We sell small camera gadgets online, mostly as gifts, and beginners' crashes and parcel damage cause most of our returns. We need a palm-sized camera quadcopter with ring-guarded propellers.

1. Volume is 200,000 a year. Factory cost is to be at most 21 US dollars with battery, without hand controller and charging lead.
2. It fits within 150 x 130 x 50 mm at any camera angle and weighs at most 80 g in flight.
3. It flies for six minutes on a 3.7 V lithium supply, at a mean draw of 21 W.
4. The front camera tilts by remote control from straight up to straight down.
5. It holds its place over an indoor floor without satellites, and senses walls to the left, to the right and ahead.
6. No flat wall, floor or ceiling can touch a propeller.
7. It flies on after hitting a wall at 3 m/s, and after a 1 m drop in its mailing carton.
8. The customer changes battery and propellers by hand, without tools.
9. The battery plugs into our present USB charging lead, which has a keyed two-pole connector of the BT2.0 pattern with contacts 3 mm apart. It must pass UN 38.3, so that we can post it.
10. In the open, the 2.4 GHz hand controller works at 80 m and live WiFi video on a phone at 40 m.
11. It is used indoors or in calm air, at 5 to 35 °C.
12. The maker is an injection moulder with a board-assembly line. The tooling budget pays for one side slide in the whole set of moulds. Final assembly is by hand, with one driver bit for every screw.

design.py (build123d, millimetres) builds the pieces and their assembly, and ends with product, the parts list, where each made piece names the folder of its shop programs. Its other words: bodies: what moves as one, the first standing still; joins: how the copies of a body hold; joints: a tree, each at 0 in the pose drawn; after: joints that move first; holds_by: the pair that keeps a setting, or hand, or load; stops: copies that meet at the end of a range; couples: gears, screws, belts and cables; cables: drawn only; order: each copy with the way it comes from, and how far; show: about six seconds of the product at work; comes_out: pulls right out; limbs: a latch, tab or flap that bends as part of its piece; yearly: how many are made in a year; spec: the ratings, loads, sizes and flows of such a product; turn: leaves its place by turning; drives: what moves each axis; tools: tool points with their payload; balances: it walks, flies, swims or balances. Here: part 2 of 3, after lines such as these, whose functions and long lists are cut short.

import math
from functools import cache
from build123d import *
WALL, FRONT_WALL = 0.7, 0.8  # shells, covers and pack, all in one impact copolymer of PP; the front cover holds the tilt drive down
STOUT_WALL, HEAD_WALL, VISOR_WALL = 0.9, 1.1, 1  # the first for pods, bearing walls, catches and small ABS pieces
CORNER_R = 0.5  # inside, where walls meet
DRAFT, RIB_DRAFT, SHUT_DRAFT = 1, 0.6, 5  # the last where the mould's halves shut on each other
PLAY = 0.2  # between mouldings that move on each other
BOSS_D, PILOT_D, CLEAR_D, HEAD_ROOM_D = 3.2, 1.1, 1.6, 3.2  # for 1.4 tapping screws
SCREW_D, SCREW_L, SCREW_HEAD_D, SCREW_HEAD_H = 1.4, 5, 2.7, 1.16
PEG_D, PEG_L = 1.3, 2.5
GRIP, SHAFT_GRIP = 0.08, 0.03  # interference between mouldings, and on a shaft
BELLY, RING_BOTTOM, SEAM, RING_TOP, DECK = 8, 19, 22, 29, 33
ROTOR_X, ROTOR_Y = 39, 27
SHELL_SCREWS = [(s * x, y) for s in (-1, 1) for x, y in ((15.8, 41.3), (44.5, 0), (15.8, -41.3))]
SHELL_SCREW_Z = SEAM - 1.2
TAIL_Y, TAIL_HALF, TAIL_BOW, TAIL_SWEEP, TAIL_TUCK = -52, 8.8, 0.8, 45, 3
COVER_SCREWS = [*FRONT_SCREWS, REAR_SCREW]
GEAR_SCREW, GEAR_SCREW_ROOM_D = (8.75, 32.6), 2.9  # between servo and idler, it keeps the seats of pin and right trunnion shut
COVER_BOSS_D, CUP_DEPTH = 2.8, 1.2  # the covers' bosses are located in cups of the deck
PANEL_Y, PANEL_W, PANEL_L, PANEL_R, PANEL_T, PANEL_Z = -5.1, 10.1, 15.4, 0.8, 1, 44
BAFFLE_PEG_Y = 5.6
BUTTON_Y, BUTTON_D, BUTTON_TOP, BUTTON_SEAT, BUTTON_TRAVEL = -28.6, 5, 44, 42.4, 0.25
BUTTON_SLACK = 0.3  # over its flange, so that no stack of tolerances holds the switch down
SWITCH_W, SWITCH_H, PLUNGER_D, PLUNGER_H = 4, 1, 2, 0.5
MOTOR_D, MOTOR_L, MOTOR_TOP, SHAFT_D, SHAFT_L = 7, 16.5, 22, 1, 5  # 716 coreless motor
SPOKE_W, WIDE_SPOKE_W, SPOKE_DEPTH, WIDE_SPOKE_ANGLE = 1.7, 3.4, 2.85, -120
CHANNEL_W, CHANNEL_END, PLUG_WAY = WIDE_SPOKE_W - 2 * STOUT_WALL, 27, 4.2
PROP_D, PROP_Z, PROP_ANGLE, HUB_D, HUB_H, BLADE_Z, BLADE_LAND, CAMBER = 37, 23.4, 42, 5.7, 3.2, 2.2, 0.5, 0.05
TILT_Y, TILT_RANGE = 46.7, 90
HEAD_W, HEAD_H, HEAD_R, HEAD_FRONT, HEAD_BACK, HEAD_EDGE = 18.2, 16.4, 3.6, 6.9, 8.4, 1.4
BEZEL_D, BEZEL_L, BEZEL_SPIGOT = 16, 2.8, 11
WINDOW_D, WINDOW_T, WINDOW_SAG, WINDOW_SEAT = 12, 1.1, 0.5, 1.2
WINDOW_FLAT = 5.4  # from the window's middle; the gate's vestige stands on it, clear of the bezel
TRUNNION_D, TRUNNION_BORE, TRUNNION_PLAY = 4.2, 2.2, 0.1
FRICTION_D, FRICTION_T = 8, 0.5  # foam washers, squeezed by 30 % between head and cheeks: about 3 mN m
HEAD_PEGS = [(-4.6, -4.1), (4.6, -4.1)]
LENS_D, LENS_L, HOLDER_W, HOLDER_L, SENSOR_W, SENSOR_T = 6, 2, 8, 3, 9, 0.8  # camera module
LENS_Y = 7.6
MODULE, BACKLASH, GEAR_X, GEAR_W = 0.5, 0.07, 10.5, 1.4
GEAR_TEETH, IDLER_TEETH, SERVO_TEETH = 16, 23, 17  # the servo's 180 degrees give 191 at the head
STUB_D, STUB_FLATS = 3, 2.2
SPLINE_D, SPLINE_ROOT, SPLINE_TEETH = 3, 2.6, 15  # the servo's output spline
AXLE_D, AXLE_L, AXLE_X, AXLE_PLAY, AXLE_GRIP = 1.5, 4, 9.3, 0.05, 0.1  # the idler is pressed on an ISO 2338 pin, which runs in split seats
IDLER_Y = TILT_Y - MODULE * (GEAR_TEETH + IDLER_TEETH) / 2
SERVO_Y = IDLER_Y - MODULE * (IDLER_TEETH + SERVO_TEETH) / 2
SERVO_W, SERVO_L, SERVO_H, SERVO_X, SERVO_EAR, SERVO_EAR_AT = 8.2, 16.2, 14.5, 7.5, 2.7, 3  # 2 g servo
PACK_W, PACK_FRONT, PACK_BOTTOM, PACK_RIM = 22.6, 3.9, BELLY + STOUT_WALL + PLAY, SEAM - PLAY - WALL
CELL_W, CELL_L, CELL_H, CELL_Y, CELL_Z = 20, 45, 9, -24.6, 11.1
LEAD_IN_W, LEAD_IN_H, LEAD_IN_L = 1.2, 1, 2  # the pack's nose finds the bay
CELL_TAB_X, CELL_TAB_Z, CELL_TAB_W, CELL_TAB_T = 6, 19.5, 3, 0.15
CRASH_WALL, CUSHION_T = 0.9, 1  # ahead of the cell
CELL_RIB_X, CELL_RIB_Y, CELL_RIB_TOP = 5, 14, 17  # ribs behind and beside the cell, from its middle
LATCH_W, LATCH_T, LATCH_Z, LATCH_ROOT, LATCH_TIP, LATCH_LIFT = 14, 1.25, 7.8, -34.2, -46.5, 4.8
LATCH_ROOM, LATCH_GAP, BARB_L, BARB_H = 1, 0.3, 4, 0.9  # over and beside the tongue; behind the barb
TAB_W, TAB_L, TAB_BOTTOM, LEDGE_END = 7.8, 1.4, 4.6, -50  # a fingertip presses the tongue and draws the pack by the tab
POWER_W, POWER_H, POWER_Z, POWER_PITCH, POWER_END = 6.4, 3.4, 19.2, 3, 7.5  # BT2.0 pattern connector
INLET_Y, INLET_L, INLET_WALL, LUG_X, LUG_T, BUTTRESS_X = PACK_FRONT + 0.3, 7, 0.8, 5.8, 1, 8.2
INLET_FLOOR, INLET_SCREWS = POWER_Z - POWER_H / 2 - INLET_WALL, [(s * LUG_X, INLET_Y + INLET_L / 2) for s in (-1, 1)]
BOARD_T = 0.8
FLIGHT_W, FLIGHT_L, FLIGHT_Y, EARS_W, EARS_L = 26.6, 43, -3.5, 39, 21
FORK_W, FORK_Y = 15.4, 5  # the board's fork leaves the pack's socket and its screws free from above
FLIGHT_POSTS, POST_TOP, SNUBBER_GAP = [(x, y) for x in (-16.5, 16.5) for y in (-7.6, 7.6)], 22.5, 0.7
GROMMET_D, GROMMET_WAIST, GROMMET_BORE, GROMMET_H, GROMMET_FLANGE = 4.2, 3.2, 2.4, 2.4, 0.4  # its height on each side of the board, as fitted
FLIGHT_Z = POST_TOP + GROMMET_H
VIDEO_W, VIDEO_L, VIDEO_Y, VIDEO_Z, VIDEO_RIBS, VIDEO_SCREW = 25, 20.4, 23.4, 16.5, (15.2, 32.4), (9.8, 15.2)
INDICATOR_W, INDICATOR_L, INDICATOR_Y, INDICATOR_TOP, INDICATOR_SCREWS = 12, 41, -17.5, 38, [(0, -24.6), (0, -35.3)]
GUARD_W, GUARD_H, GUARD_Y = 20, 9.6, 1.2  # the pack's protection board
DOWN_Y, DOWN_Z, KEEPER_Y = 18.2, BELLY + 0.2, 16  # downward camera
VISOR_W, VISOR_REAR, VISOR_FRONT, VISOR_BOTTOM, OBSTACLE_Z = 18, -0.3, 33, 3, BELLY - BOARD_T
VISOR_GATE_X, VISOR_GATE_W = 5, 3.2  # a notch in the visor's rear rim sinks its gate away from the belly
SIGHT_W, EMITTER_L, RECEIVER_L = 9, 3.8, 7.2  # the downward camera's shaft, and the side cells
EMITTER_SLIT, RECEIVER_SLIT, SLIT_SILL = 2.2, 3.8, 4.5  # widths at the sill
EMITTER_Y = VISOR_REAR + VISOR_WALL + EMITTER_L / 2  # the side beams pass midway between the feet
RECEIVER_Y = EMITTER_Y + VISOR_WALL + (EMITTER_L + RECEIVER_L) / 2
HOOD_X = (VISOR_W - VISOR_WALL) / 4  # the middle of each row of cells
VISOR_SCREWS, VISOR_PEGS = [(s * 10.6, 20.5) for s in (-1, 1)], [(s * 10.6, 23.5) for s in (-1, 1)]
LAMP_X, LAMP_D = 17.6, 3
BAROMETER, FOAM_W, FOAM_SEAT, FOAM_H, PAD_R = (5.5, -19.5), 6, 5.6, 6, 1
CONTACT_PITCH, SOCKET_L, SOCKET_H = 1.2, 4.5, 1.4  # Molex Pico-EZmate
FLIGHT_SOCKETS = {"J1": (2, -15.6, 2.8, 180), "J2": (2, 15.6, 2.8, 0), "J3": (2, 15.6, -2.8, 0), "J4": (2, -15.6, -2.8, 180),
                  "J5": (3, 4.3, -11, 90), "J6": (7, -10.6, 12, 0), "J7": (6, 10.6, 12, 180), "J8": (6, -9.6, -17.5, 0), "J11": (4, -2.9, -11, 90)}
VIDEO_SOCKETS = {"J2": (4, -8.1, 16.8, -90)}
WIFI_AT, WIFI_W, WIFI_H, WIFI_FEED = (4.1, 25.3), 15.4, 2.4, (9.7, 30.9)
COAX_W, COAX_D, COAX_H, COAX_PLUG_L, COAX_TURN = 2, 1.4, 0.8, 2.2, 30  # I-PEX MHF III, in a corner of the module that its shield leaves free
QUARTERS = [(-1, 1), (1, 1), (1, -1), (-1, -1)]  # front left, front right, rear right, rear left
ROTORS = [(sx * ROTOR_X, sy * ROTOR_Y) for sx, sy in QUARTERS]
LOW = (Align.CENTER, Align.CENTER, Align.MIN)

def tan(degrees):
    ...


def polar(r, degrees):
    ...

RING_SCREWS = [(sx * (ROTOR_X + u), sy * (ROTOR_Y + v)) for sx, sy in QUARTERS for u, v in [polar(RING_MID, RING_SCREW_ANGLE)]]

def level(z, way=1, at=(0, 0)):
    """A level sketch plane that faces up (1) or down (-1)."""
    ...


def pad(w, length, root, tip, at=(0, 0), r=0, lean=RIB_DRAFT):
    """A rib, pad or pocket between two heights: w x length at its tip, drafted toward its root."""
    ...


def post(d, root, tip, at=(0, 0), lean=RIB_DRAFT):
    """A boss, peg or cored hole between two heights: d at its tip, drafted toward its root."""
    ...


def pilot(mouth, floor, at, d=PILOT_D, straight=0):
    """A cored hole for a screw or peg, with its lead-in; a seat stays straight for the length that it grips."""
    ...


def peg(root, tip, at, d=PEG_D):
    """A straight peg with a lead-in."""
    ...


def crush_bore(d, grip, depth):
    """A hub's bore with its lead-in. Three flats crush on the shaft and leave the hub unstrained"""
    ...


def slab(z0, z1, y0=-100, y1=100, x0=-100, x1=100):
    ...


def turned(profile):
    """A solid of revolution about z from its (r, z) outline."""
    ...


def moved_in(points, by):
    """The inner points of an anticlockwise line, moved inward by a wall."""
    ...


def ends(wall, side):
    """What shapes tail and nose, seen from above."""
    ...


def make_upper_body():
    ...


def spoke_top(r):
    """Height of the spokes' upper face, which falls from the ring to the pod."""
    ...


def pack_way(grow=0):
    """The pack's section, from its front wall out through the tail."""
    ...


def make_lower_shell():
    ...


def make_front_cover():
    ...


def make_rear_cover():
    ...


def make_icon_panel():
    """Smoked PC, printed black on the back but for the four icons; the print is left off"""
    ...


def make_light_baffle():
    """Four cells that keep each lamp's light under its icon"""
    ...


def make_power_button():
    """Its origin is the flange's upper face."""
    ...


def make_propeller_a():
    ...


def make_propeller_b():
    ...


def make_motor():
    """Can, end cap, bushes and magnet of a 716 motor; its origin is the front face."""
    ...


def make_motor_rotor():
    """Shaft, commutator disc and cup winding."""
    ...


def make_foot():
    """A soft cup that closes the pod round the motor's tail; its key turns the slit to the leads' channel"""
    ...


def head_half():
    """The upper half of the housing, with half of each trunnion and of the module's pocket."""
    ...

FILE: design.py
@cache
def make_head_top():
    with BuildPart() as p:
        add(head_half())
        add([pilot(0, 6, at, PEG_D + PLAY, PEG_L) for at in HEAD_PEGS], mode=Mode.SUBTRACT)
    return p.part


@cache
def make_head_bottom():
    with BuildPart() as p:
        add(head_half().mirror(Plane.XY))
        add([peg(0, PEG_L, at) for at in HEAD_PEGS])
    return p.part


@cache
def make_friction_washer():
    """Drawn unsqueezed; it sticks to the head, and its film face slides on the cheek"""
    return turned([(TRUNNION_D / 2, 0), (FRICTION_D / 2, 0), (FRICTION_D / 2, FRICTION_T), (TRUNNION_D / 2, FRICTION_T)])


@cache
def make_bezel():
    """Along z from the head's face."""
    r, spigot, seat = BEZEL_D / 2, (BEZEL_SPIGOT - PLAY) / 2, WINDOW_SEAT
    return turned([(r, 0), (r - 0.05, BEZEL_L - 0.4), (r - 0.45, BEZEL_L), (WINDOW_D / 2 + 0.4, BEZEL_L), (WINDOW_D / 2 + 0.12, BEZEL_L - 0.3), (WINDOW_D / 2 + 0.1, seat), (4, seat),
                   (LENS_D / 2 + 0.2, seat - 0.4), (LENS_D / 2 + 0.2, 0), (spigot - 1, 0), (spigot - 0.95, -1), (spigot - 0.2, -1), (spigot, -0.7), (spigot, 0)])


@cache
def make_lens_window():
    """A shallow dome that shields the camera's lens."""
    r, land = WINDOW_D / 2, 1
    with BuildPart() as p:
        with BuildSketch(Plane.XZ):
            with BuildLine():
                Polyline((r - land, 0), (r, 0), (r, WINDOW_T))
                TangentArc((0, WINDOW_T + WINDOW_SAG), (r, WINDOW_T), tangent=(1, 0))
                TangentArc((0, WINDOW_SAG - 0.2), (r - land, 0), tangent=(1, 0))
                Line((0, WINDOW_SAG - 0.2), (0, WINDOW_T + WINDOW_SAG))
            make_face()
        revolve(axis=Axis.Z)
        split(bisect_by=Plane.XZ.offset(WINDOW_FLAT), keep=Keep.BOTTOM)
    return p.part


@cache
def make_camera_module():
    """It looks along +z from its origin, the lens's face."""
    with BuildPart() as p:
        with Locations((0, 0, -LENS_L)):
            Cylinder(LENS_D / 2, LENS_L, align=LOW)
        with Locations((0, 0, -LENS_L - HOLDER_L)):
            Box(HOLDER_W, HOLDER_W, HOLDER_L, align=LOW)
        with Locations((0, 0, -LENS_L - HOLDER_L - SENSOR_T)):
            Box(SENSOR_W, SENSOR_W, SENSOR_T, align=LOW)
        add(post(1.6, 0, -0.5, lean=55), mode=Mode.SUBTRACT)
    return p.part


# Tilt drive

def gear_outline(teeth):
    """Involute teeth of 20 degrees, one of them on +x."""
    pitch = MODULE * teeth / 2
    base, root, tip = pitch * math.cos(math.radians(20)), pitch - 1.25 * MODULE, pitch + MODULE
    involute = lambda r: math.sqrt(max((r / base) ** 2 - 1, 0)) - math.acos(min(base / r, 1))
    half = lambda r: math.degrees((math.pi * MODULE - BACKLASH) / (4 * pitch) + involute(pitch) - involute(r))
    with BuildSketch() as s:
        with BuildLine():
            for k in range(teeth):
                at = lambda r, side, step=0: polar(r, (k + step) * 360 / teeth + side * half(r))
                for side in (-1, 1):
                    Line(at(root, side), at(base, side))
                    ThreePointArc(at(base, side), at(pitch, side), at(tip, side))
                Line(at(tip, -1), at(tip, 1))
                Line(at(root, 1), at(root, -1, 1))
        make_face()
    return s.sketch


def flatted(less=0):
    """The section of the head's stub."""
    with BuildSketch() as s:
        Circle((STUB_D - less) / 2)
        Rectangle(STUB_D, STUB_FLATS - less, mode=Mode.INTERSECT)
    return s.sketch


def splined(less=0):
    """The section of the servo's output."""
    flank = [(SPLINE_ROOT, -0.37), (SPLINE_D, -0.13), (SPLINE_D, 0.13), (SPLINE_ROOT, 0.37)]  # diameter, and share of a pitch
    with BuildSketch() as s:
        Polygon(*[polar((d - less) / 2, (k + share) * 360 / SPLINE_TEETH) for k in range(SPLINE_TEETH) for d, share in flank], align=None)
    return s.sketch


@cache
def make_tilt_gear():
    with BuildPart() as p:
        extrude(gear_outline(GEAR_TEETH) - flatted(SHAFT_GRIP), GEAR_W, dir=(0, 0, 1))
        extrude(flatted(-0.3), 0.3, dir=(0, 0, 1), taper=35, mode=Mode.SUBTRACT)
    return p.part


@cache
def make_servo_gear():
    """A rib of the body, just outside its face, keeps it on the spline."""
    with BuildPart() as p:
        extrude(gear_outline(SERVO_TEETH) - splined(SHAFT_GRIP), GEAR_W, dir=(0, 0, 1))
        add(post(SPLINE_ROOT - 0.1, 0, 0.35, lean=45), mode=Mode.SUBTRACT)
    return p.part


@cache
def make_idler():
    with BuildPart() as p:
        extrude(gear_outline(IDLER_TEETH), GEAR_W, dir=(0, 0, 1))
        add(crush_bore(AXLE_D, AXLE_GRIP, GEAR_W), mode=Mode.SUBTRACT)
    return p.part


@cache
def make_idler_pin():
    r, end = AXLE_D / 2, 0.15
    return turned([(0, 0), (r - end, 0), (r, end), (r, AXLE_L - end), (r - end, AXLE_L), (0, AXLE_L)])


@cache
def make_servo_case():
    """The output's axis is z; the case lies below z = 0 and toward -x."""
    with BuildPart() as p:
        with Locations((SERVO_W / 2 - SERVO_L / 2, 0, -SERVO_H)):
            Box(SERVO_L, SERVO_W, SERVO_H, align=LOW)
        fillet(p.edges().filter_by(Axis.Z), 0.5)
        with Locations((SERVO_W / 2 - SERVO_L / 2, 0, -SERVO_EAR_AT)):
            Box(SERVO_L + 2 * SERVO_EAR, SERVO_W, 1)
            with GridLocations(SERVO_L + SERVO_EAR, 0, 2, 1):
                Hole(0.7, 1)
        Cylinder(SERVO_W / 2 - 0.3, 2, align=LOW)
        with Locations((0, 0, 2)):
            Hole(SPLINE_D / 2 + 0.53, 4)
    return p.part


@cache
def make_servo_output():
    with BuildPart() as p:
        add(post(SPLINE_D + 1, -2, GEAR_X - SERVO_X, lean=0))
        extrude(splined(), GEAR_X + GEAR_W - SERVO_X, dir=(0, 0, 1))
    return p.part


# Battery pack

def pack_body(wall=0):
    """The pack's outside: its rear end continues the tail, and its nose is chamfered at the sides and below."""
    nose, far = PACK_W / 2 - LEAD_IN_W, 5
    right = [(nose + far * LEAD_IN_W, TAIL_Y - 5), (nose + far * LEAD_IN_W, PACK_FRONT - far * LEAD_IN_L), (nose, PACK_FRONT)]
    plan = right + [(-x, y) for x, y in right[::-1]]
    chin = (PACK_FRONT - LEAD_IN_L, PACK_BOTTOM)
    view = [(TAIL_Y - 5, 0), (chin[0] - 2 * LEAD_IN_L, 0), (chin[0] - 2 * LEAD_IN_L, chin[1] - 2 * LEAD_IN_H), (chin[0] + far * LEAD_IN_L, chin[1] + far * LEAD_IN_H),
            (chin[0] + far * LEAD_IN_L, DECK), (TAIL_Y - 5, DECK)]
    with BuildPart() as p:
        add(pack_way(-wall))
        add(ends(wall, -1), mode=Mode.INTERSECT)
        with BuildSketch(level(SEAM, -1)):
            Polygon(*moved_in([plan[-1], *plan, plan[0]], wall), align=None)
        extrude(amount=SEAM - BELLY, taper=RIB_DRAFT, mode=Mode.INTERSECT)
        with BuildSketch(Plane.YZ):
            Polygon(*moved_in([view[-1], *view, view[0]], wall), align=None)
        extrude(amount=PACK_W, both=True, mode=Mode.INTERSECT)
    return p.part


def latch_room(length):
    """The room between the tongue and the closed floor above it, drafted toward the tail."""
    with BuildPart() as p:
        for back in (0, length):
            grow = 2 * back * tan(RIB_DRAFT)
            with BuildSketch(Plane.XZ.offset(back - LATCH_ROOT)):
                with Locations((0, LATCH_Z + LATCH_T + LATCH_ROOM / 2)):
                    Rectangle(LATCH_W + 2 * LATCH_ROOM + grow, LATCH_ROOM + grow)
        loft(ruled=True)
    return p.part


def plug_notch():
    return pad(POWER_W + 0.1, 3, SEAM, POWER_Z - POWER_H / 2, (0, PACK_FRONT), lean=SHUT_DRAFT)


@cache
def make_pack_tray():
    root, wall_y = PACK_BOTTOM + WALL - 0.3, CELL_Y + CELL_L / 2 + CUSHION_T + CRASH_WALL / 2 - 0.1
    bridge_front = LATCH_ROOT + LATCH_T
    with BuildPart() as ribs:
        add(pad(LATCH_W + 2 * (LATCH_ROOM + WALL + 0.1), 24, root, CELL_Z, (0, bridge_front - 12)))  # the floor steps up over the tongue, stops it, and carries the cell
        add([pad(WALL, wall_y - bridge_front + 1, root, CELL_Z, (s * 7, (wall_y + bridge_front - 1) / 2)) for s in (-1, 1)])
        add(pad(PACK_W, CRASH_WALL, root, CELL_TAB_Z - 0.7, (0, wall_y)))  # it stops the cell over its whole end face
        add([pad(WALL, 6, CELL_Z - 0.5, CELL_RIB_TOP, (s * CELL_RIB_X, CELL_Y - CELL_L / 2 - 3.1)) for s in (-1, 1)])  # these box the cell in, and the lid's pad clamps it
        add([pad(2, WALL, root, CELL_RIB_TOP, (sx * (CELL_W / 2 + 1.1), CELL_Y + sy * CELL_RIB_Y)) for sx, sy in QUARTERS])
        for y0, y1 in ((wall_y, GUARD_Y - BOARD_T - PLAY), (GUARD_Y + PLAY, GUARD_Y + PLAY + WALL)):  # the board's slot
            add([pad(3, y1 - y0, root, PACK_RIM - 1, (s * (GUARD_W / 2 + 0.7), (y0 + y1) / 2)) for s in (-1, 1)])
        add(pad(GUARD_W - 6, 2, root, PACK_RIM - GUARD_H - 0.1, (0, GUARD_Y - BOARD_T)))
        add(pack_body(WALL / 2), mode=Mode.INTERSECT)
    with BuildPart() as p:
        add(pack_body() & slab(0, PACK_RIM))
        add(pack_body(WALL), mode=Mode.SUBTRACT)
        add(ribs.part)
        with BuildSketch(Plane.YZ):  # the tongue, and its barb with a lead-in toward the nose
            Polygon((LATCH_TIP, PACK_BOTTOM + 0.2), (LATCH_TIP, LATCH_Z - BARB_H), (LATCH_TIP + 0.8, LATCH_Z - BARB_H), (LATCH_TIP + BARB_L, LATCH_Z),
                    (bridge_front - 0.5, LATCH_Z), (bridge_front, LATCH_Z + 0.5), (bridge_front, PACK_BOTTOM + 0.2), align=None)
        extrude(amount=LATCH_W / 2, both=True)
        add(pad(TAB_W, TAB_L - 0.1, LATCH_Z, TAB_BOTTOM, (0, LATCH_TIP + TAB_L / 2), 0.5))
        add([plug_notch(), latch_room(LATCH_ROOT - TAIL_Y + 1)], mode=Mode.SUBTRACT)
    return p.part


@cache
def make_pack_lid():
    with BuildPart() as p:
        add(pack_body() & slab(PACK_RIM, PACK_RIM + WALL))
        add([pad(WALL, CELL_L - 8, PACK_RIM, PACK_RIM - 0.6, (s * (PACK_W / 2 - 1.5 * WALL - 0.1), CELL_Y)) for s in (-1, 1)])  # tongues locate it for the ultrasonic weld, whose shear joint melts away and is left out
        add(pad(10, WALL, PACK_RIM, PACK_RIM - 0.6, (0, TAIL_Y + 1.5 * WALL + 0.55)))
    return p.part


@cache
def make_cell():
    """Its two flat tabs are folded down onto the protection board's lands."""
    land, top = GUARD_Y - BOARD_T - CELL_Y, CELL_TAB_Z - CELL_Z
    with BuildPart() as p:
        Box(CELL_W, CELL_L, CELL_H, align=LOW)
        fillet(p.edges().filter_by(Axis.Y), 1.5)
        with BuildSketch(Plane.YZ.offset(-CELL_TAB_X), Plane.YZ.offset(CELL_TAB_X)):
            Polygon((CELL_L / 2, top), (CELL_L / 2, top - CELL_TAB_T), (land - CELL_TAB_T, top - CELL_TAB_T), (land - CELL_TAB_T, top - CELL_TAB_W), (land, top - CELL_TAB_W), (land, top), align=None)
        extrude(amount=CELL_TAB_W / 2, both=True)
    return p.part


def sheet_pad(w, length, thick):
    """A blank of foam; where it is glued, the adhesive is on one face."""
    with BuildPart() as p:
        with BuildSketch():
            RectangleRounded(w, length, PAD_R)
        extrude(amount=thick)
    return p.part


@cache
def make_cell_pad():
    """Foam of 1.5 mm, squeezed to 1 between cell and lid."""
    return sheet_pad(14, 30, 1.5)


@cache
def make_cell_cushion():
    """It sticks to the cell's front end, under the tabs."""
    return sheet_pad(CELL_W - 2, CELL_H - 2, CUSHION_T)


@cache
def make_pack_plug():
    """It stands on the protection board and mates along +z; one chamfer keys it."""
    with BuildPart() as p:
        Box(POWER_W, POWER_H, POWER_END - GUARD_Y, align=LOW)
        chamfer(p.edges().filter_by(Axis.Z).group_by(Axis.X)[-1].sort_by(Axis.Y)[0], 0.8)
        chamfer(p.edges().group_by(Axis.Z)[-1], 0.4)
        with Locations((0, 0, POWER_END - GUARD_Y)), GridLocations(POWER_PITCH, 0, 2, 1):
            Hole(0.52, 4)
    return p.part


@cache
def make_pack_socket():
    """Its mouth is at z = 0, with its two pins inside; its leads leave upward, and it is screwed down by two lugs."""
    deep = POWER_END - INLET_Y + 0.4
    with BuildPart() as p:
        Box(POWER_W + 2 * INLET_WALL, POWER_H + 2 * INLET_WALL, INLET_L, align=LOW)
        with BuildSketch(Plane((0, INLET_FLOOR - POWER_Z, INLET_L / 2), x_dir=(1, 0, 0), z_dir=(0, 1, 0))):
            SlotCenterToCenter(2 * LUG_X, BOSS_D)
            with GridLocations(2 * LUG_X, 0, 2, 1):
                Circle(CLEAR_D / 2, mode=Mode.SUBTRACT)
        extrude(amount=LUG_T)
        with BuildSketch() as mouth:
            Rectangle(POWER_W + 0.3, POWER_H + 0.3)
            chamfer(mouth.vertices().group_by(Axis.X)[-1].sort_by(Axis.Y)[0], 0.8)
            with GridLocations(POWER_PITCH, 0, 2, 1):
                Circle(0.5, mode=Mode.SUBTRACT)
        extrude(amount=deep, mode=Mode.SUBTRACT)
    return p.part


# Boards and what goes with them. A board's underside is at z = 0.

def board(outline, holes=()):
    with BuildPart() as p:
        extrude(outline, BOARD_T, dir=(0, 0, 1))
        for at, d in holes:
            with Locations(at):
                Hole(d / 2)
    return p.part


def plain_outline(w, length, y=0):
    with BuildSketch() as s:
        with Locations((0, y)):
            RectangleRounded(w, length, 1)
    return s.sketch


@cache
def make_flight_board():
    with BuildSketch() as s:
        with Locations((0, FLIGHT_Y)):
            Rectangle(FLIGHT_W, FLIGHT_L)
        Rectangle(EARS_W, EARS_L)
        with Locations((0, FORK_Y)):
            Rectangle(FORK_W, FLIGHT_L, align=(Align.CENTER, Align.MIN), mode=Mode.SUBTRACT)
        fillet(s.vertices(), 1)
    return board(s.sketch, [(at, GROMMET_WAIST) for at in FLIGHT_POSTS])


@cache
def make_video_board():
    return board(plain_outline(VIDEO_W, VIDEO_L, VIDEO_Y), [(VIDEO_SCREW, CLEAR_D)])


@cache
def make_wifi_module():
    """It has no antenna of its own: the signal leaves by the coaxial socket beside the shield."""
    feed = (WIFI_FEED[0] - WIFI_AT[0], WIFI_FEED[1] - WIFI_AT[1])
    with BuildPart() as p:
        Box(WIFI_W, WIFI_W, BOARD_T, align=LOW)
        Box(WIFI_W - 1.4, WIFI_W - 1.4, WIFI_H, align=LOW)
        with Locations((*feed, BOARD_T)):
            Box(2 * COAX_W, 2 * COAX_W, WIFI_H, align=LOW, mode=Mode.SUBTRACT)
        add(peg(BOARD_T, BOARD_T + COAX_H, feed, COAX_D))
    return p.part


@cache
def make_antenna_plug():
    """The antenna's coaxial lead leaves it along +y."""
    with BuildPart() as p:
        Cylinder(COAX_W / 2, COAX_H + 0.5, align=LOW)
        with Locations((0, 0, 0.3)):
            Box(1.2, COAX_PLUG_L, COAX_H + 0.2, align=(Align.CENTER, Align.MIN, Align.MIN))
        add(post(COAX_D - SHAFT_GRIP, 0, COAX_H, lean=0), mode=Mode.SUBTRACT)
    return p.part


@cache
def make_indicator_board():
    return board(plain_outline(INDICATOR_W, INDICATOR_L, INDICATOR_Y), [(at, CLEAR_D) for at in INDICATOR_SCREWS] + [((0, PANEL_Y + s * BAFFLE_PEG_Y), PEG_D + 0.1) for s in (-1, 1)])


@cache
def make_obstacle_board():
    """It roofs the visor's cells; the downward camera looks through its window."""
    less = 2 * VISOR_WALL + PLAY
    with BuildSketch() as s:
        add(plain_outline(VISOR_W - less, VISOR_FRONT - VISOR_REAR - less, (VISOR_FRONT + VISOR_REAR) / 2))
        add(plain_outline(SIGHT_W, SIGHT_W, DOWN_Y), mode=Mode.SUBTRACT)
    return board(s.sketch)


@cache
def make_protection_board():
    return board(plain_outline(GUARD_W, GUARD_H))


def visor_body():
    with BuildPart() as p:
        add(pad(VISOR_W, VISOR_FRONT - VISOR_REAR, BELLY, VISOR_BOTTOM, (0, (VISOR_FRONT + VISOR_REAR) / 2), 1.2))
        chamfer(p.edges().group_by(Axis.Z)[0], 0.5)
    return p.part


def visor_cell(x, y, w, length):
    """A sensor's cell, rounded in every corner."""
    with BuildPart() as p:
        add(pad(w - 0.1, length - 0.1, BELLY, VISOR_BOTTOM + VISOR_WALL, (x, y), CORNER_R + 0.1))
        fillet(p.edges().group_by(Axis.Z)[0], CORNER_R)
    return p.part


def visor_slits():
    """Their edges lean, as the mould shuts in them."""
    slits = [(3, width, s * VISOR_W / 2, y) for s in (-1, 1) for width, y in ((EMITTER_SLIT, EMITTER_Y), (RECEIVER_SLIT, RECEIVER_Y))]
    slits += [(EMITTER_SLIT, 3, -HOOD_X, VISOR_FRONT), (RECEIVER_SLIT, 3, HOOD_X, VISOR_FRONT)]
    return [pad(w, length, BELLY, SLIT_SILL, (x, y), lean=SHUT_DRAFT) for w, length, x, y in slits]


def visor_gate_notch(reach):
    return pad(VISOR_GATE_W, reach, BELLY, OBSTACLE_Z, (VISOR_GATE_X, VISOR_REAR + VISOR_WALL - reach / 2), lean=SHUT_DRAFT)


@cache
def make_visor():
    """The obstacle sensor's opaque hood. Each of three emitters and three receivers has a cell of its own, and looks out through an open slit: left, right and ahead."""
    wide, half = VISOR_W / 2 - 1.5 * VISOR_WALL, VISOR_W / 2
    front_cell = DOWN_Y + SIGHT_W / 2 + VISOR_WALL, VISOR_FRONT - VISOR_WALL
    beside = half - SIGHT_W / 2 - 2 * VISOR_WALL
    with BuildPart() as p:
        add(visor_body())
        for screw, dowel in zip(VISOR_SCREWS, VISOR_PEGS):
            add([pad(3.8, dowel[1] - screw[1] + 3.4, BELLY, BELLY - VISOR_WALL, (screw[0], (screw[1] + dowel[1]) / 2 - 0.2), 0.8), peg(BELLY, BELLY + STOUT_WALL, dowel)])
        add([post(CLEAR_D, BELLY, VISOR_BOTTOM, at, 0) for at in VISOR_SCREWS], mode=Mode.SUBTRACT)
        add(pad(VISOR_W - 2 * VISOR_WALL, VISOR_FRONT - VISOR_REAR - 2 * VISOR_WALL, BELLY, OBSTACLE_Z, (0, (VISOR_FRONT + VISOR_REAR) / 2), 0.4, 0), mode=Mode.SUBTRACT)
        add([pad(SIGHT_W - 0.1, SIGHT_W - 0.1, BELLY, VISOR_BOTTOM, (0, DOWN_Y), 1), visor_gate_notch(2 * VISOR_WALL)], mode=Mode.SUBTRACT)
        for s in (-1, 1):
            cells = [(s * HOOD_X, EMITTER_Y, wide, EMITTER_L), (s * HOOD_X, RECEIVER_Y, wide, RECEIVER_L), (s * HOOD_X, sum(front_cell) / 2, wide, front_cell[1] - front_cell[0]),
                     (s * (half - VISOR_WALL - beside / 2), DOWN_Y, beside, SIGHT_W)]
            add([visor_cell(*cell) for cell in cells], mode=Mode.SUBTRACT)
        add(visor_slits(), mode=Mode.SUBTRACT)
    return p.part


@cache
def make_camera_pad():
    """Foam of 3.5 mm, squeezed to 2.5 between the downward camera and the video board."""
    return sheet_pad(HOLDER_W, 4, 3.5)


@cache
def make_lamp_lens():
    """A light pipe through the web's floor, whose seat is z = 0."""
    r = (LAMP_D + GRIP) / 2
    return turned([(0, -STOUT_WALL - 0.5), (r - 0.5, -STOUT_WALL - 0.5), (r, -STOUT_WALL), (r, 0), (r + 0.7, 0), (r + 0.7, 1), (1.2, 1), (1.15, 3.4), (0, 3.4)])


@cache
def make_barometer_foam():
    """Open-cell foam without adhesive, pushed into a collar under the deck; it lies on the barometer and lets the air through."""
    return sheet_pad(FOAM_W, FOAM_W, FOAM_H)


@cache
def make_grommet():
    """Its waist sits in the flight board, whose underside is z = 0. The two thin sleeves are the springs: four grommets carry the board
    at about 150 Hz sideways and 330 Hz along z, against 700 Hz of the rotors."""
    out, waist, bore = GROMMET_D / 2, GROMMET_WAIST / 2, GROMMET_BORE / 2
    lower = [(waist, 0), (out, 0), (out, -GROMMET_H), (waist, -GROMMET_H), (waist, -GROMMET_FLANGE), (bore, -GROMMET_FLANGE)]
    return turned(lower + [(r, BOARD_T - z) for r, z in lower[::-1]])


@cache
def make_switch_base():
    with BuildPart() as p:
        Box(SWITCH_W, SWITCH_W, SWITCH_H, align=LOW)
        with Locations((0, 0, SWITCH_H)):
            Hole(PLUNGER_D / 2 + 0.03, SWITCH_H / 2 + BUTTON_TRAVEL)
    return p.part


@cache
def make_switch_plunger():
    with BuildPart() as p:
        with Locations((0, 0, SWITCH_H / 2)):
            Cylinder(PLUNGER_D / 2, SWITCH_H / 2 + PLUNGER_H, align=LOW)
    return p.part


def plug_outline(ways, less=0):
    """The wires leave along +x; the tab at one corner is the key."""
    with BuildSketch() as s:
        Rectangle(SOCKET_L - 1, ways * CONTACT_PITCH + 0.6 - less)
        with Locations((-1, ways * CONTACT_PITCH / 2 + 0.3)):
            Rectangle(0.8, 0.6)
    return s.sketch


@cache
def make_socket(ways):
    with BuildPart() as p:
        Box(SOCKET_L, ways * CONTACT_PITCH + 1.8, SOCKET_H, align=LOW)
        extrude(plug_outline(ways, GRIP).moved(Pos(Z=0.3)), SOCKET_H, dir=(0, 0, 1), mode=Mode.SUBTRACT)
        with Locations((SOCKET_L / 2, 0, 0.6)):
            Box(1.2, ways * CONTACT_PITCH, SOCKET_H, align=LOW, mode=Mode.SUBTRACT)
    return p.part


@cache
def make_plug(ways):
    with BuildPart() as p:
        extrude(plug_outline(ways).moved(Pos(Z=0.3)), SOCKET_H - 0.1, dir=(0, 0, 1))
    return p.part


@cache
def make_screw():
    r, head = SCREW_D / 2, SCREW_HEAD_D / 2
    with BuildPart() as p:
        add(turned([(0, -SCREW_L), (0.15, -SCREW_L), (r, 1.12 - SCREW_L), (r, 0), (head, 0), (head, 0.67), (0.95, SCREW_HEAD_H), (0, SCREW_HEAD_H)]))
        with BuildSketch(level(SCREW_HEAD_H, -1)):
            Rectangle(1.5, 0.35)
            Rectangle(0.35, 1.5)
        extrude(amount=0.6, mode=Mode.SUBTRACT)
    return p.part


def on_board(socket, z):
    ways, x, y, bearing = socket
    return Location((x, y, z + BOARD_T), (0, 0, bearing))


def along_x(x, y, turn=0, z=DECK):
    """The place of a piece that faces right: its z along x, its x toward the nose."""
    return Plane((x, y, z), x_dir=(0, 1, 0), z_dir=(1, 0, 0)).location * Rot(Z=turn)


def along_y(y, z):
    """The place of a piece that faces the nose: its z along y, its y up."""
    return Plane((0, y, z), x_dir=(-1, 0, 0), z_dir=(0, 1, 0)).location


def from_below(at, z):
    return Location((*at, z), (180, 0, 0))


SOCKETS = [(s, FLIGHT_Z) for s in FLIGHT_SOCKETS.values()] + [(s, VIDEO_Z) for s in VIDEO_SOCKETS.values()]
GUARD_Z = PACK_RIM - 0.1 - GUARD_H / 2
HALF_TOOTH = 180 / SERVO_TEETH
ANTENNA_PLUG = Location((*WIFI_FEED, VIDEO_Z + 2 * BOARD_T), (0, 0, -COAX_TURN))

if __name__ == "__main__":
    sockets = lambda ways: [on_board(s, z) for s, z in SOCKETS if s[0] == ways]

    assembly = Compound(children=[
        Location() * make_lower_shell(),  # Lower shell-1
        Location() * make_upper_body(),  # Upper body-1
        Location() * make_front_cover(),  # Front cover-1
        Location() * make_rear_cover(),  # Rear cover-1
        Pos(0, PANEL_Y, PANEL_Z) * make_icon_panel(),  # Icon panel-1
        Pos(0, PANEL_Y, INDICATOR_TOP) * make_light_baffle(),  # Light baffle-1
        Pos(0, BUTTON_Y, BUTTON_SEAT) * make_power_button(),  # Power button-1
        *[Location((*at, PROP_Z), (0, 0, PROP_ANGLE)) * make_propeller_a() for at in ROTORS[0::2]],  # Propeller A
        *[Location((*at, PROP_Z), (0, 0, -PROP_ANGLE)) * make_propeller_b() for at in ROTORS[1::2]],  # Propeller B
        *[Pos(*at, MOTOR_TOP) * make_motor() for at in ROTORS[0::2]],  # Motor A
        *[Pos(*at, MOTOR_TOP) * make_motor() for at in ROTORS[1::2]],  # Motor B
        *[Pos(*at, MOTOR_TOP) * make_motor_rotor() for at in ROTORS[0::2]],  # Motor rotor A
        *[Pos(*at, MOTOR_TOP) * make_motor_rotor() for at in ROTORS[1::2]],  # Motor rotor B
        *[Location((*at, 0), (0, 0, sy * (90 + sx * (WIDE_SPOKE_ANGLE - 90)))) * make_foot() for at, (sx, sy) in zip(ROTORS, QUARTERS)],  # Foot
        Pos(0, TILT_Y, DECK) * make_head_top(),  # Head top-1
        Pos(0, TILT_Y, DECK) * make_head_bottom(),  # Head bottom-1
        along_y(TILT_Y + HEAD_FRONT, DECK) * make_bezel(),  # Bezel-1
        along_y(TILT_Y + HEAD_FRONT + WINDOW_SEAT, DECK) * make_lens_window(),  # Lens window-1
        along_y(TILT_Y + LENS_Y, DECK) * make_camera_module(),  # Camera module-1
        from_below((0, DOWN_Y), DOWN_Z) * make_camera_module(),  # Camera module-2
        Pos(0, KEEPER_Y, DOWN_Z + LENS_L + HOLDER_L + SENSOR_T) * make_camera_pad(),  # Camera pad-1
        along_x(GEAR_X, TILT_Y) * make_tilt_gear(),  # Tilt gear-1
        *[along_x(x, TILT_Y) * make_friction_washer() for x in (-HEAD_W / 2 - FRICTION_T, HEAD_W / 2)],  # Friction washer
        along_x(GEAR_X, SERVO_Y, HALF_TOOTH) * make_servo_gear(),  # Servo gear-1
        along_x(GEAR_X, IDLER_Y, 180) * make_idler(),  # Idler-1
        along_x(AXLE_X, IDLER_Y) * make_idler_pin(),  # Idler pin-1
        along_x(SERVO_X, SERVO_Y) * make_servo_case(),  # Servo case-1
        along_x(SERVO_X, SERVO_Y, HALF_TOOTH) * make_servo_output(),  # Servo output-1
        Location() * make_pack_tray(),  # Pack tray-1
        Location() * make_pack_lid(),  # Pack lid-1
        Pos(0, CELL_Y, CELL_Z) * make_cell(),  # Cell-1
        Pos(0, CELL_Y, CELL_Z + CELL_H) * make_cell_pad(),  # Cell pad-1
        along_y(CELL_Y + CELL_L / 2, CELL_Z + CELL_H / 2 - 0.8) * make_cell_cushion(),  # Cell cushion-1
        along_y(GUARD_Y - BOARD_T, GUARD_Z) * make_protection_board(),  # Protection board-1
        along_y(GUARD_Y, POWER_Z) * make_pack_plug(),  # Pack plug-1
        along_y(INLET_Y, POWER_Z) * make_pack_socket(),  # Pack socket-1
        Pos(Z=FLIGHT_Z) * make_flight_board(),  # Flight board-1
        from_below(BAROMETER, DECK - WALL) * make_barometer_foam(),  # Barometer foam-1
        *[Pos(*at, FLIGHT_Z) * make_grommet() for at in FLIGHT_POSTS],  # Grommet
        Pos(Z=VIDEO_Z) * make_video_board(),  # Video board-1
        Pos(*WIFI_AT, VIDEO_Z + BOARD_T) * make_wifi_module(),  # WiFi module-1
        ANTENNA_PLUG * make_antenna_plug(),  # WiFi antenna-1
        Pos(Z=INDICATOR_TOP - BOARD_T) * make_indicator_board(),  # Indicator board-1
        Pos(0, BUTTON_Y, INDICATOR_TOP) * make_switch_base(),  # Switch base-1
        Pos(0, BUTTON_Y, INDICATOR_TOP) * make_switch_plunger(),  # Switch plunger-1
        Pos(Z=OBSTACLE_Z) * make_obstacle_board(),  # Obstacle board-1
        Location() * make_visor(),  # Visor-1
        *[Pos(s * LAMP_X, 0, RING_BOTTOM + STOUT_WALL) * make_lamp_lens() for s in (-1, 1)],  # Lamp lens
        *[place * make_socket(2) for place in sockets(2)],  # Motor socket
        *[place * make_plug(2) for place in sockets(2)],  # Motor plug
        *[place * make_socket(3) for place in sockets(3)],  # Servo socket
        *[place * make_plug(3) for place in sockets(3)],  # Servo plug
        *[place * make_socket(4) for place in sockets(4)],  # Video socket
        *[place * make_plug(4) for place in sockets(4)],  # Video plug
        *[place * make_socket(6) for place in sockets(6)],  # Signal socket
        *[place * make_plug(6) for place in sockets(6)],  # Signal plug
        *[place * make_socket(7) for place in sockets(7)],  # Link socket
        *[place * make_plug(7) for place in sockets(7)],  # Link plug
        *[from_below(at, SHELL_SCREW_Z) * make_screw() for at in SHELL_SCREWS + RING_SCREWS],  # Shell screw
        *[from_below(at, DECK - CUP_DEPTH - WALL) * make_screw() for at in [*COVER_SCREWS, GEAR_SCREW]],  # Cover screw
        *[from_below(at, BELLY - VISOR_WALL) * make_screw() for at in VISOR_SCREWS],  # Visor screw
        *[Pos(*at, INLET_FLOOR + LUG_T) * make_screw() for at in INLET_SCREWS],  # Socket screw
        *[Pos(*at, INDICATOR_TOP) * make_screw() for at in INDICATOR_SCREWS],  # Board screw
        Pos(*VIDEO_SCREW, VIDEO_Z + BOARD_T) * make_screw(),  # Board screw-3
    ])


def lead(d, colour, corners, body="frame", first=None):
    """A cable along straight runs, bent to a little over three diameters at each corner; its first run and bend lie on the body `first`, if there is one."""
    points, marks = [Vector(c) for c in corners], []
    runs = [(b - a).normalized() for a, b in zip(points, points[1:])]
    for corner, before, after in zip(points[1:], runs, runs[1:]):
        back = 3.15 * d * tan(before.get_angle(after) / 2)
        marks += [(corner - before * back, before), (corner + after * back, after)]
    marks = [(points[0], runs[0]), *marks, (points[-1], runs[-1])]
    return {"d": d, "finish": colour + " plastic", "through": [[first if first and k < 3 else body, [round(v, 2) for v in p], [round(v, 3) for v in way]] for k, (p, way) in enumerate(marks)]}


def plug_end(socket, z, out=0, aside=0):
    """Where a lead leaves its plug, or a point further out along that way."""
    return tuple((on_board(socket, z) * Pos((SOCKET_L - 1) / 2 + out, aside, 1.1)).position)


def motor_lead(quarter, side, colour):
    """Out of the motor's tail, up the foot's slit, under the wide spoke and through the web to its plug."""
    sx, sy = QUARTERS[quarter]
    socket = FLIGHT_SOCKETS[f"J{quarter + 1}"]
    run = [(-1.2, MOTOR_TOP - MOTOR_L), (-1.2, 2.7), (4.25, 2.7), (4.25, spoke_top(4.25) - 1.5), (22, spoke_top(22) - 1.5), (24.8, SEAM - 1.6), (CHANNEL_END + 0.3, SEAM + 1.5)]
    places = [(Vector(r, -side * sx * sy * 0.36, z).rotate(Axis.Z, WIDE_SPOKE_ANGLE) + (ROTOR_X, ROTOR_Y)) for r, z in run]
    aside = side * CONTACT_PITCH / 2  # side -1 reaches pin 1, which is plus on all four sockets
    return lead(0.6, colour, [*[(sx * p.X, sy * p.Y, p.Z) for p in places], plug_end(socket, FLIGHT_Z, 4, aside), plug_end(socket, FLIGHT_Z, 0, aside)])


def cores(ways):
    """Each core's place in a flat lead, in pitches from its middle."""
    return [k - (ways - 1) / 2 for k in range(ways)]


def flight_plug(name, out, core=0):
    return [plug_end(FLIGHT_SOCKETS[name], FLIGHT_Z, far, core * CONTACT_PITCH) for far in (0, out)]


def video_plug(name, out):
    return [plug_end(VIDEO_SOCKETS[name], VIDEO_Z, out), plug_end(VIDEO_SOCKETS[name], VIDEO_Z)]


def copies(name, count, start=1):
    return [f"{name}-{k}" for k in range(start, start + count)]


def put(names, way, travel=45):
    return {"put": [names] if isinstance(names, str) else names, "from": way, "travel": travel}


def made(name, material, finish, **more):
    return {name: {"folder": name.lower().replace(" ", "_"), "material": material, "finish": finish, **more}}


def bought(names, what, material, finish, grams):
    """A bought part, or the fixed and the moving part of one unit."""
    return {name: {"bought": what, "material": material, "finish": finish, "grams": g} for name, g in zip(names, grams)}


UP, DOWN, AHEAD, ASTERN, RIGHT, LEFT = [0, 0, 1], [0, 0, -1], [0, 1, 0], [0, -1, 0], [1, 0, 0], [-1, 0, 0]
SLATE, BLACK = "#444e60 plastic", "#2b2b2d plastic"
ROTOR_NAMES = ["front left rotor", "front right rotor", "rear right rotor", "rear left rotor"]
HANDS = ["A-1", "B-1", "A-2", "B-2"]  # A turns clockwise seen from above, B anticlockwise
CONNECTORS = [("Motor", 2, 4), ("Servo", 3, 1), ("Video", 4, 2), ("Signal", 6, 2), ("Link", 7, 1)]  # name, ways, count
FLIGHT_SOCKET_COPIES = [*copies("Motor socket", 4), "Servo socket-1", "Video socket-1", *copies("Signal socket", 2), "Link socket-1"]
MOTOR = "716 coreless brushed motor 7 x 16.5, shaft 1, 3.7 V 7 W, 19000 rpm/V, 0.5 ohm, "
SERVO_LEAD_X, CAMERA_LEAD_X, POWER_LEAD_Y = FLIGHT_SOCKETS["J5"][1], FLIGHT_SOCKETS["J11"][1], INLET_Y + INLET_L - 0.7
SENSOR_BACK = LENS_Y - LENS_L - HOLDER_L - SENSOR_T
spin = lambda turns: {name: 360 * turns * (-1 if hand[0] == "A" else 1) for name, hand in zip(ROTOR_NAMES, HANDS)}

product = {
    "name": "Ducted mini camera quadcopter",
    "yearly": 200000,
    "pieces": {
        **made("Lower shell", "PP", SLATE), **made("Upper body", "PP", SLATE), **made("Front cover", "PP", SLATE), **made("Rear cover", "PP", SLATE),
        **made("Icon panel", "PC", "#141416 plastic"), **made("Light baffle", "ABS", BLACK), **made("Power button", "ABS", SLATE),
        **made("Propeller A", "PA6", BLACK), **made("Propeller B", "PA6", BLACK), **made("Foot", "TPE", SLATE),
        **made("Head top", "ABS", SLATE), **made("Head bottom", "ABS", SLATE), **made("Bezel", "ABS", SLATE), **made("Lens window", "PC", "clear"),
        **made("Tilt gear", "acetal (POM)", "white plastic"), **made("Servo gear", "acetal (POM)", "white plastic"), **made("Idler", "PA6", "white plastic"),
        **made("Pack tray", "PP", SLATE), **made("Pack lid", "PP", SLATE), **made("Cell pad", "foam", "grey foam"), **made("Barometer foam", "foam", "black foam"),
        **made("Visor", "ABS", BLACK), **made("Lamp lens", "PC", "clear"), **made("Cell cushion", "foam", "grey foam"), **made("Camera pad", "foam", "grey foam"),
        **made("Flight board", "FR4", "green"), **made("Video board", "FR4", "green"), **made("Indicator board", "FR4", "green"),
        **made("Obstacle board", "FR4", "green"), **made("Protection board", "FR4", "green"),
        **bought(["Motor A", "Motor rotor A"], MOTOR + "clockwise", "steel", "nickel", (2.25, 0.5)),
        **bought(["Motor B", "Motor rotor B"], MOTOR + "anticlockwise", "steel", "nickel", (2.25, 0.5)),
        **bought(["Servo case", "Servo output"], "2 g micro servo 3.7 V 0.4 W, 180 degrees, 20 mN m, 3 mm spline of 15 teeth, with potentiometer and slip clutch", "ABS", "black plastic", (1.9, 0.1)),
        **bought(["Camera module"], "USB camera module 640 x 480, 3.3 V 0.2 W, 9 x 9", "ABS", "black plastic", (0.45,)),
        **bought(["WiFi module"], "ESP32-S3-MINI-1U WiFi module 3.3 V 0.8 W", "steel", "nickel", (1.1,)),
        **bought(["WiFi antenna"], "2.4 GHz wire antenna on a 0.8 coaxial lead with I-PEX MHF III plug", "brass", "brass", (0.03,)),
        **bought(["Cell"], "lithium polymer pouch cell 902045, 3.7 V 580 mAh 25C", "aluminium", "aluminium", (13,)),
        **bought(["Pack plug"], "keyed 2-pole battery plug, BT2.0 pattern, 9 A, 15 A peak", "PA6", "white plastic", (0.25,)),
        **bought(["Pack socket"], "keyed 2-pole battery socket with screw lugs, BT2.0 pattern, 9 A, 15 A peak", "PA6", "white plastic", (0.35,)),  # standard contacts in a housing made to order
        **bought(["Switch base", "Switch plunger"], "tactile switch 4 x 4 x 1.5, 12 V 50 mA, 1.6 N, with its return dome", "PA6", "black plastic", (0.04, 0.01)),
        **bought(["Grommet"], "anti-vibration grommet 4.2 x 6, silicone 20 Shore A, for a 3.2 hole in a 0.8 board", "silicone", "#d9822b rubber", (0.04,)),
        **bought(["Friction washer"], "self-adhesive polyurethane foam washer 4.2 x 8 x 0.5, film faced", "foam", "black foam", (0.01,)),
        "Idler pin": {"bought": f"ISO2338 {AXLE_D}x{AXLE_L}"},
        **{k: v for name, ways, _ in CONNECTORS for part, finish in (("socket", "#e8e0c8 plastic"), ("plug", "black plastic"))
           for k, v in bought([f"{name} {part}"], f"Molex Pico-EZmate {part}, keyed, {ways} ways, {3 if ways == 2 else 2} A", "PA6", finish, (0.008 * ways,)).items()},
        **{name: {"bought": f"TAPPING {SCREW_D}x{SCREW_L}"} for name in ("Shell screw", "Cover screw", "Board screw", "Visor screw", "Socket screw")},
    },
    "bodies": {
        "frame": ["Lower shell-1"],
        **{name: [f"Propeller {hand}", f"Motor rotor {hand}"] for name, hand in zip(ROTOR_NAMES, HANDS)},
        "head": ["Head top-1", "Head bottom-1", "Bezel-1", "Lens window-1", "Camera module-1", "Tilt gear-1", *copies("Friction washer", 2)],
        "idler": ["Idler-1", "Idler pin-1"],
        "servo": ["Servo output-1", "Servo gear-1"],
        "button": ["Power button-1", "Switch plunger-1"],  # the plunger stays down while the button rises through its slack
        "pack": ["Pack tray-1", "Pack lid-1", "Cell-1", "Cell pad-1", "Cell cushion-1", "Protection board-1", "Pack plug-1"],
    },
    "joins": [
        *[[f"Propeller {hand}", f"Motor rotor {hand}", "press"] for hand in HANDS],
        *[[f"Motor {hand}", "Lower shell-1", "press"] for hand in HANDS],
        *[[name, "Lower shell-1", "press"] for name in [*copies("Foot", 4), *copies("Lamp lens", 2), "Camera module-2"]],
        ["Idler pin-1", "Idler-1", "press"], ["Barometer foam-1", "Upper body-1", "press"], ["Icon panel-1", "Rear cover-1", "press"],
        ["Camera pad-1", "Camera module-2", "glue"], ["Camera module-1", "Head bottom-1", "glue"],
        ["Head top-1", "Head bottom-1", "glue"], ["Bezel-1", "Head top-1", "glue"], ["Bezel-1", "Head bottom-1", "glue"], ["Lens window-1", "Bezel-1", "glue"],
        ["Tilt gear-1", "Head top-1", "press"], ["Servo gear-1", "Servo output-1", "press"],  # the first grips a stub that both halves of the head share
        ["Pack lid-1", "Pack tray-1", "weld"], ["Cell pad-1", "Cell-1", "glue"], ["Cell cushion-1", "Cell-1", "glue"],
        ["Pack plug-1", "Protection board-1", "solder"], ["Cell-1", "Protection board-1", "solder"],
        *[[name, "Flight board-1", "solder"] for name in FLIGHT_SOCKET_COPIES],
        *[[name, "Video board-1", "solder"] for name in ["WiFi module-1", "Video socket-2"]],
        ["Switch base-1", "Indicator board-1", "solder"], ["WiFi antenna-1", "WiFi module-1", "press"],
        *[[f"{name} plug-{k + 1}", f"{name} socket-{k + 1}", "press"] for name, _, count in CONNECTORS for k in range(count)],
    ],
    "joints": [
        *[{"name": name, "type": "hinge", "on": "frame", "moves": name, "at": [*at, MOTOR_TOP], "axis": UP} for name, at in zip(ROTOR_NAMES, ROTORS)],
        {"name": "camera tilt", "type": "hinge", "on": "frame", "moves": "head", "at": [0, TILT_Y, DECK], "axis": RIGHT, "range": [-TILT_RANGE, TILT_RANGE],
         "holds_by": ["Friction washer-1", "Upper body-1"]},
        {"name": "idler", "type": "hinge", "on": "frame", "moves": "idler", "at": [GEAR_X, IDLER_Y, DECK], "axis": RIGHT},
        {"name": "servo", "type": "hinge", "on": "frame", "moves": "servo", "at": [SERVO_X, SERVO_Y, DECK], "axis": RIGHT},
        {"name": "button", "type": "slide", "on": "frame", "moves": "button", "at": [0, BUTTON_Y, BUTTON_SEAT], "axis": DOWN, "range": [-BUTTON_SLACK, BUTTON_TRAVEL],
         "holds_by": ["Switch plunger-1", "Switch base-1"]},
        {"name": "pack", "type": "slide", "on": "frame", "moves": "pack", "at": [0, CELL_Y, CELL_Z], "axis": ASTERN, "range": [0, 58], "comes_out": True, "after": {"latch": LATCH_LIFT}},
    ],
    "limbs": [{"name": "latch", "of": "Pack tray-1", "box": [[-LATCH_W / 2 - 0.4, LATCH_TIP - 0.4, TAB_BOTTOM - 0.4], [LATCH_W / 2 + 0.4, LATCH_ROOT, LATCH_Z + LATCH_T + 0.3]],
               "at": [0, LATCH_ROOT, LATCH_Z + LATCH_T / 2], "axis": [-1, 0, 0], "range": [0, LATCH_LIFT]}],
    "stops": [{"joint": "button", "at": -BUTTON_SLACK, "between": ["Power button-1", "Rear cover-1"]}, {"joint": "button", "at": BUTTON_TRAVEL, "between": ["Switch plunger-1", "Switch base-1"]},
              {"joint": "pack", "at": 0, "between": ["Pack tray-1", "Lower shell-1"]}],
    "couples": [{"follows": "idler", "drive": "camera tilt", "ratio": -GEAR_TEETH / IDLER_TEETH, "between": ["Idler-1", "Tilt gear-1"]},
                {"follows": "servo", "drive": "idler", "ratio": -IDLER_TEETH / SERVO_TEETH, "between": ["Servo gear-1", "Idler-1"]}],
    "drives": [*[{"joint": name, "by": [f"Motor {hand}", f"Motor rotor {hand}"], "rated": 0.0007, "peak": 0.0014, "speed": 290000} for name, hand in zip(ROTOR_NAMES, HANDS)],
               {"joint": "camera tilt", "by": ["Servo case-1", "Servo output-1"], "rated": 0.0075, "peak": 0.017, "speed": 90}],
    "tools": [{"on": "Bezel-1", "at": [0, TILT_Y + HEAD_FRONT + BEZEL_L, DECK], "payload_kg": 0}],
    "balances": True,
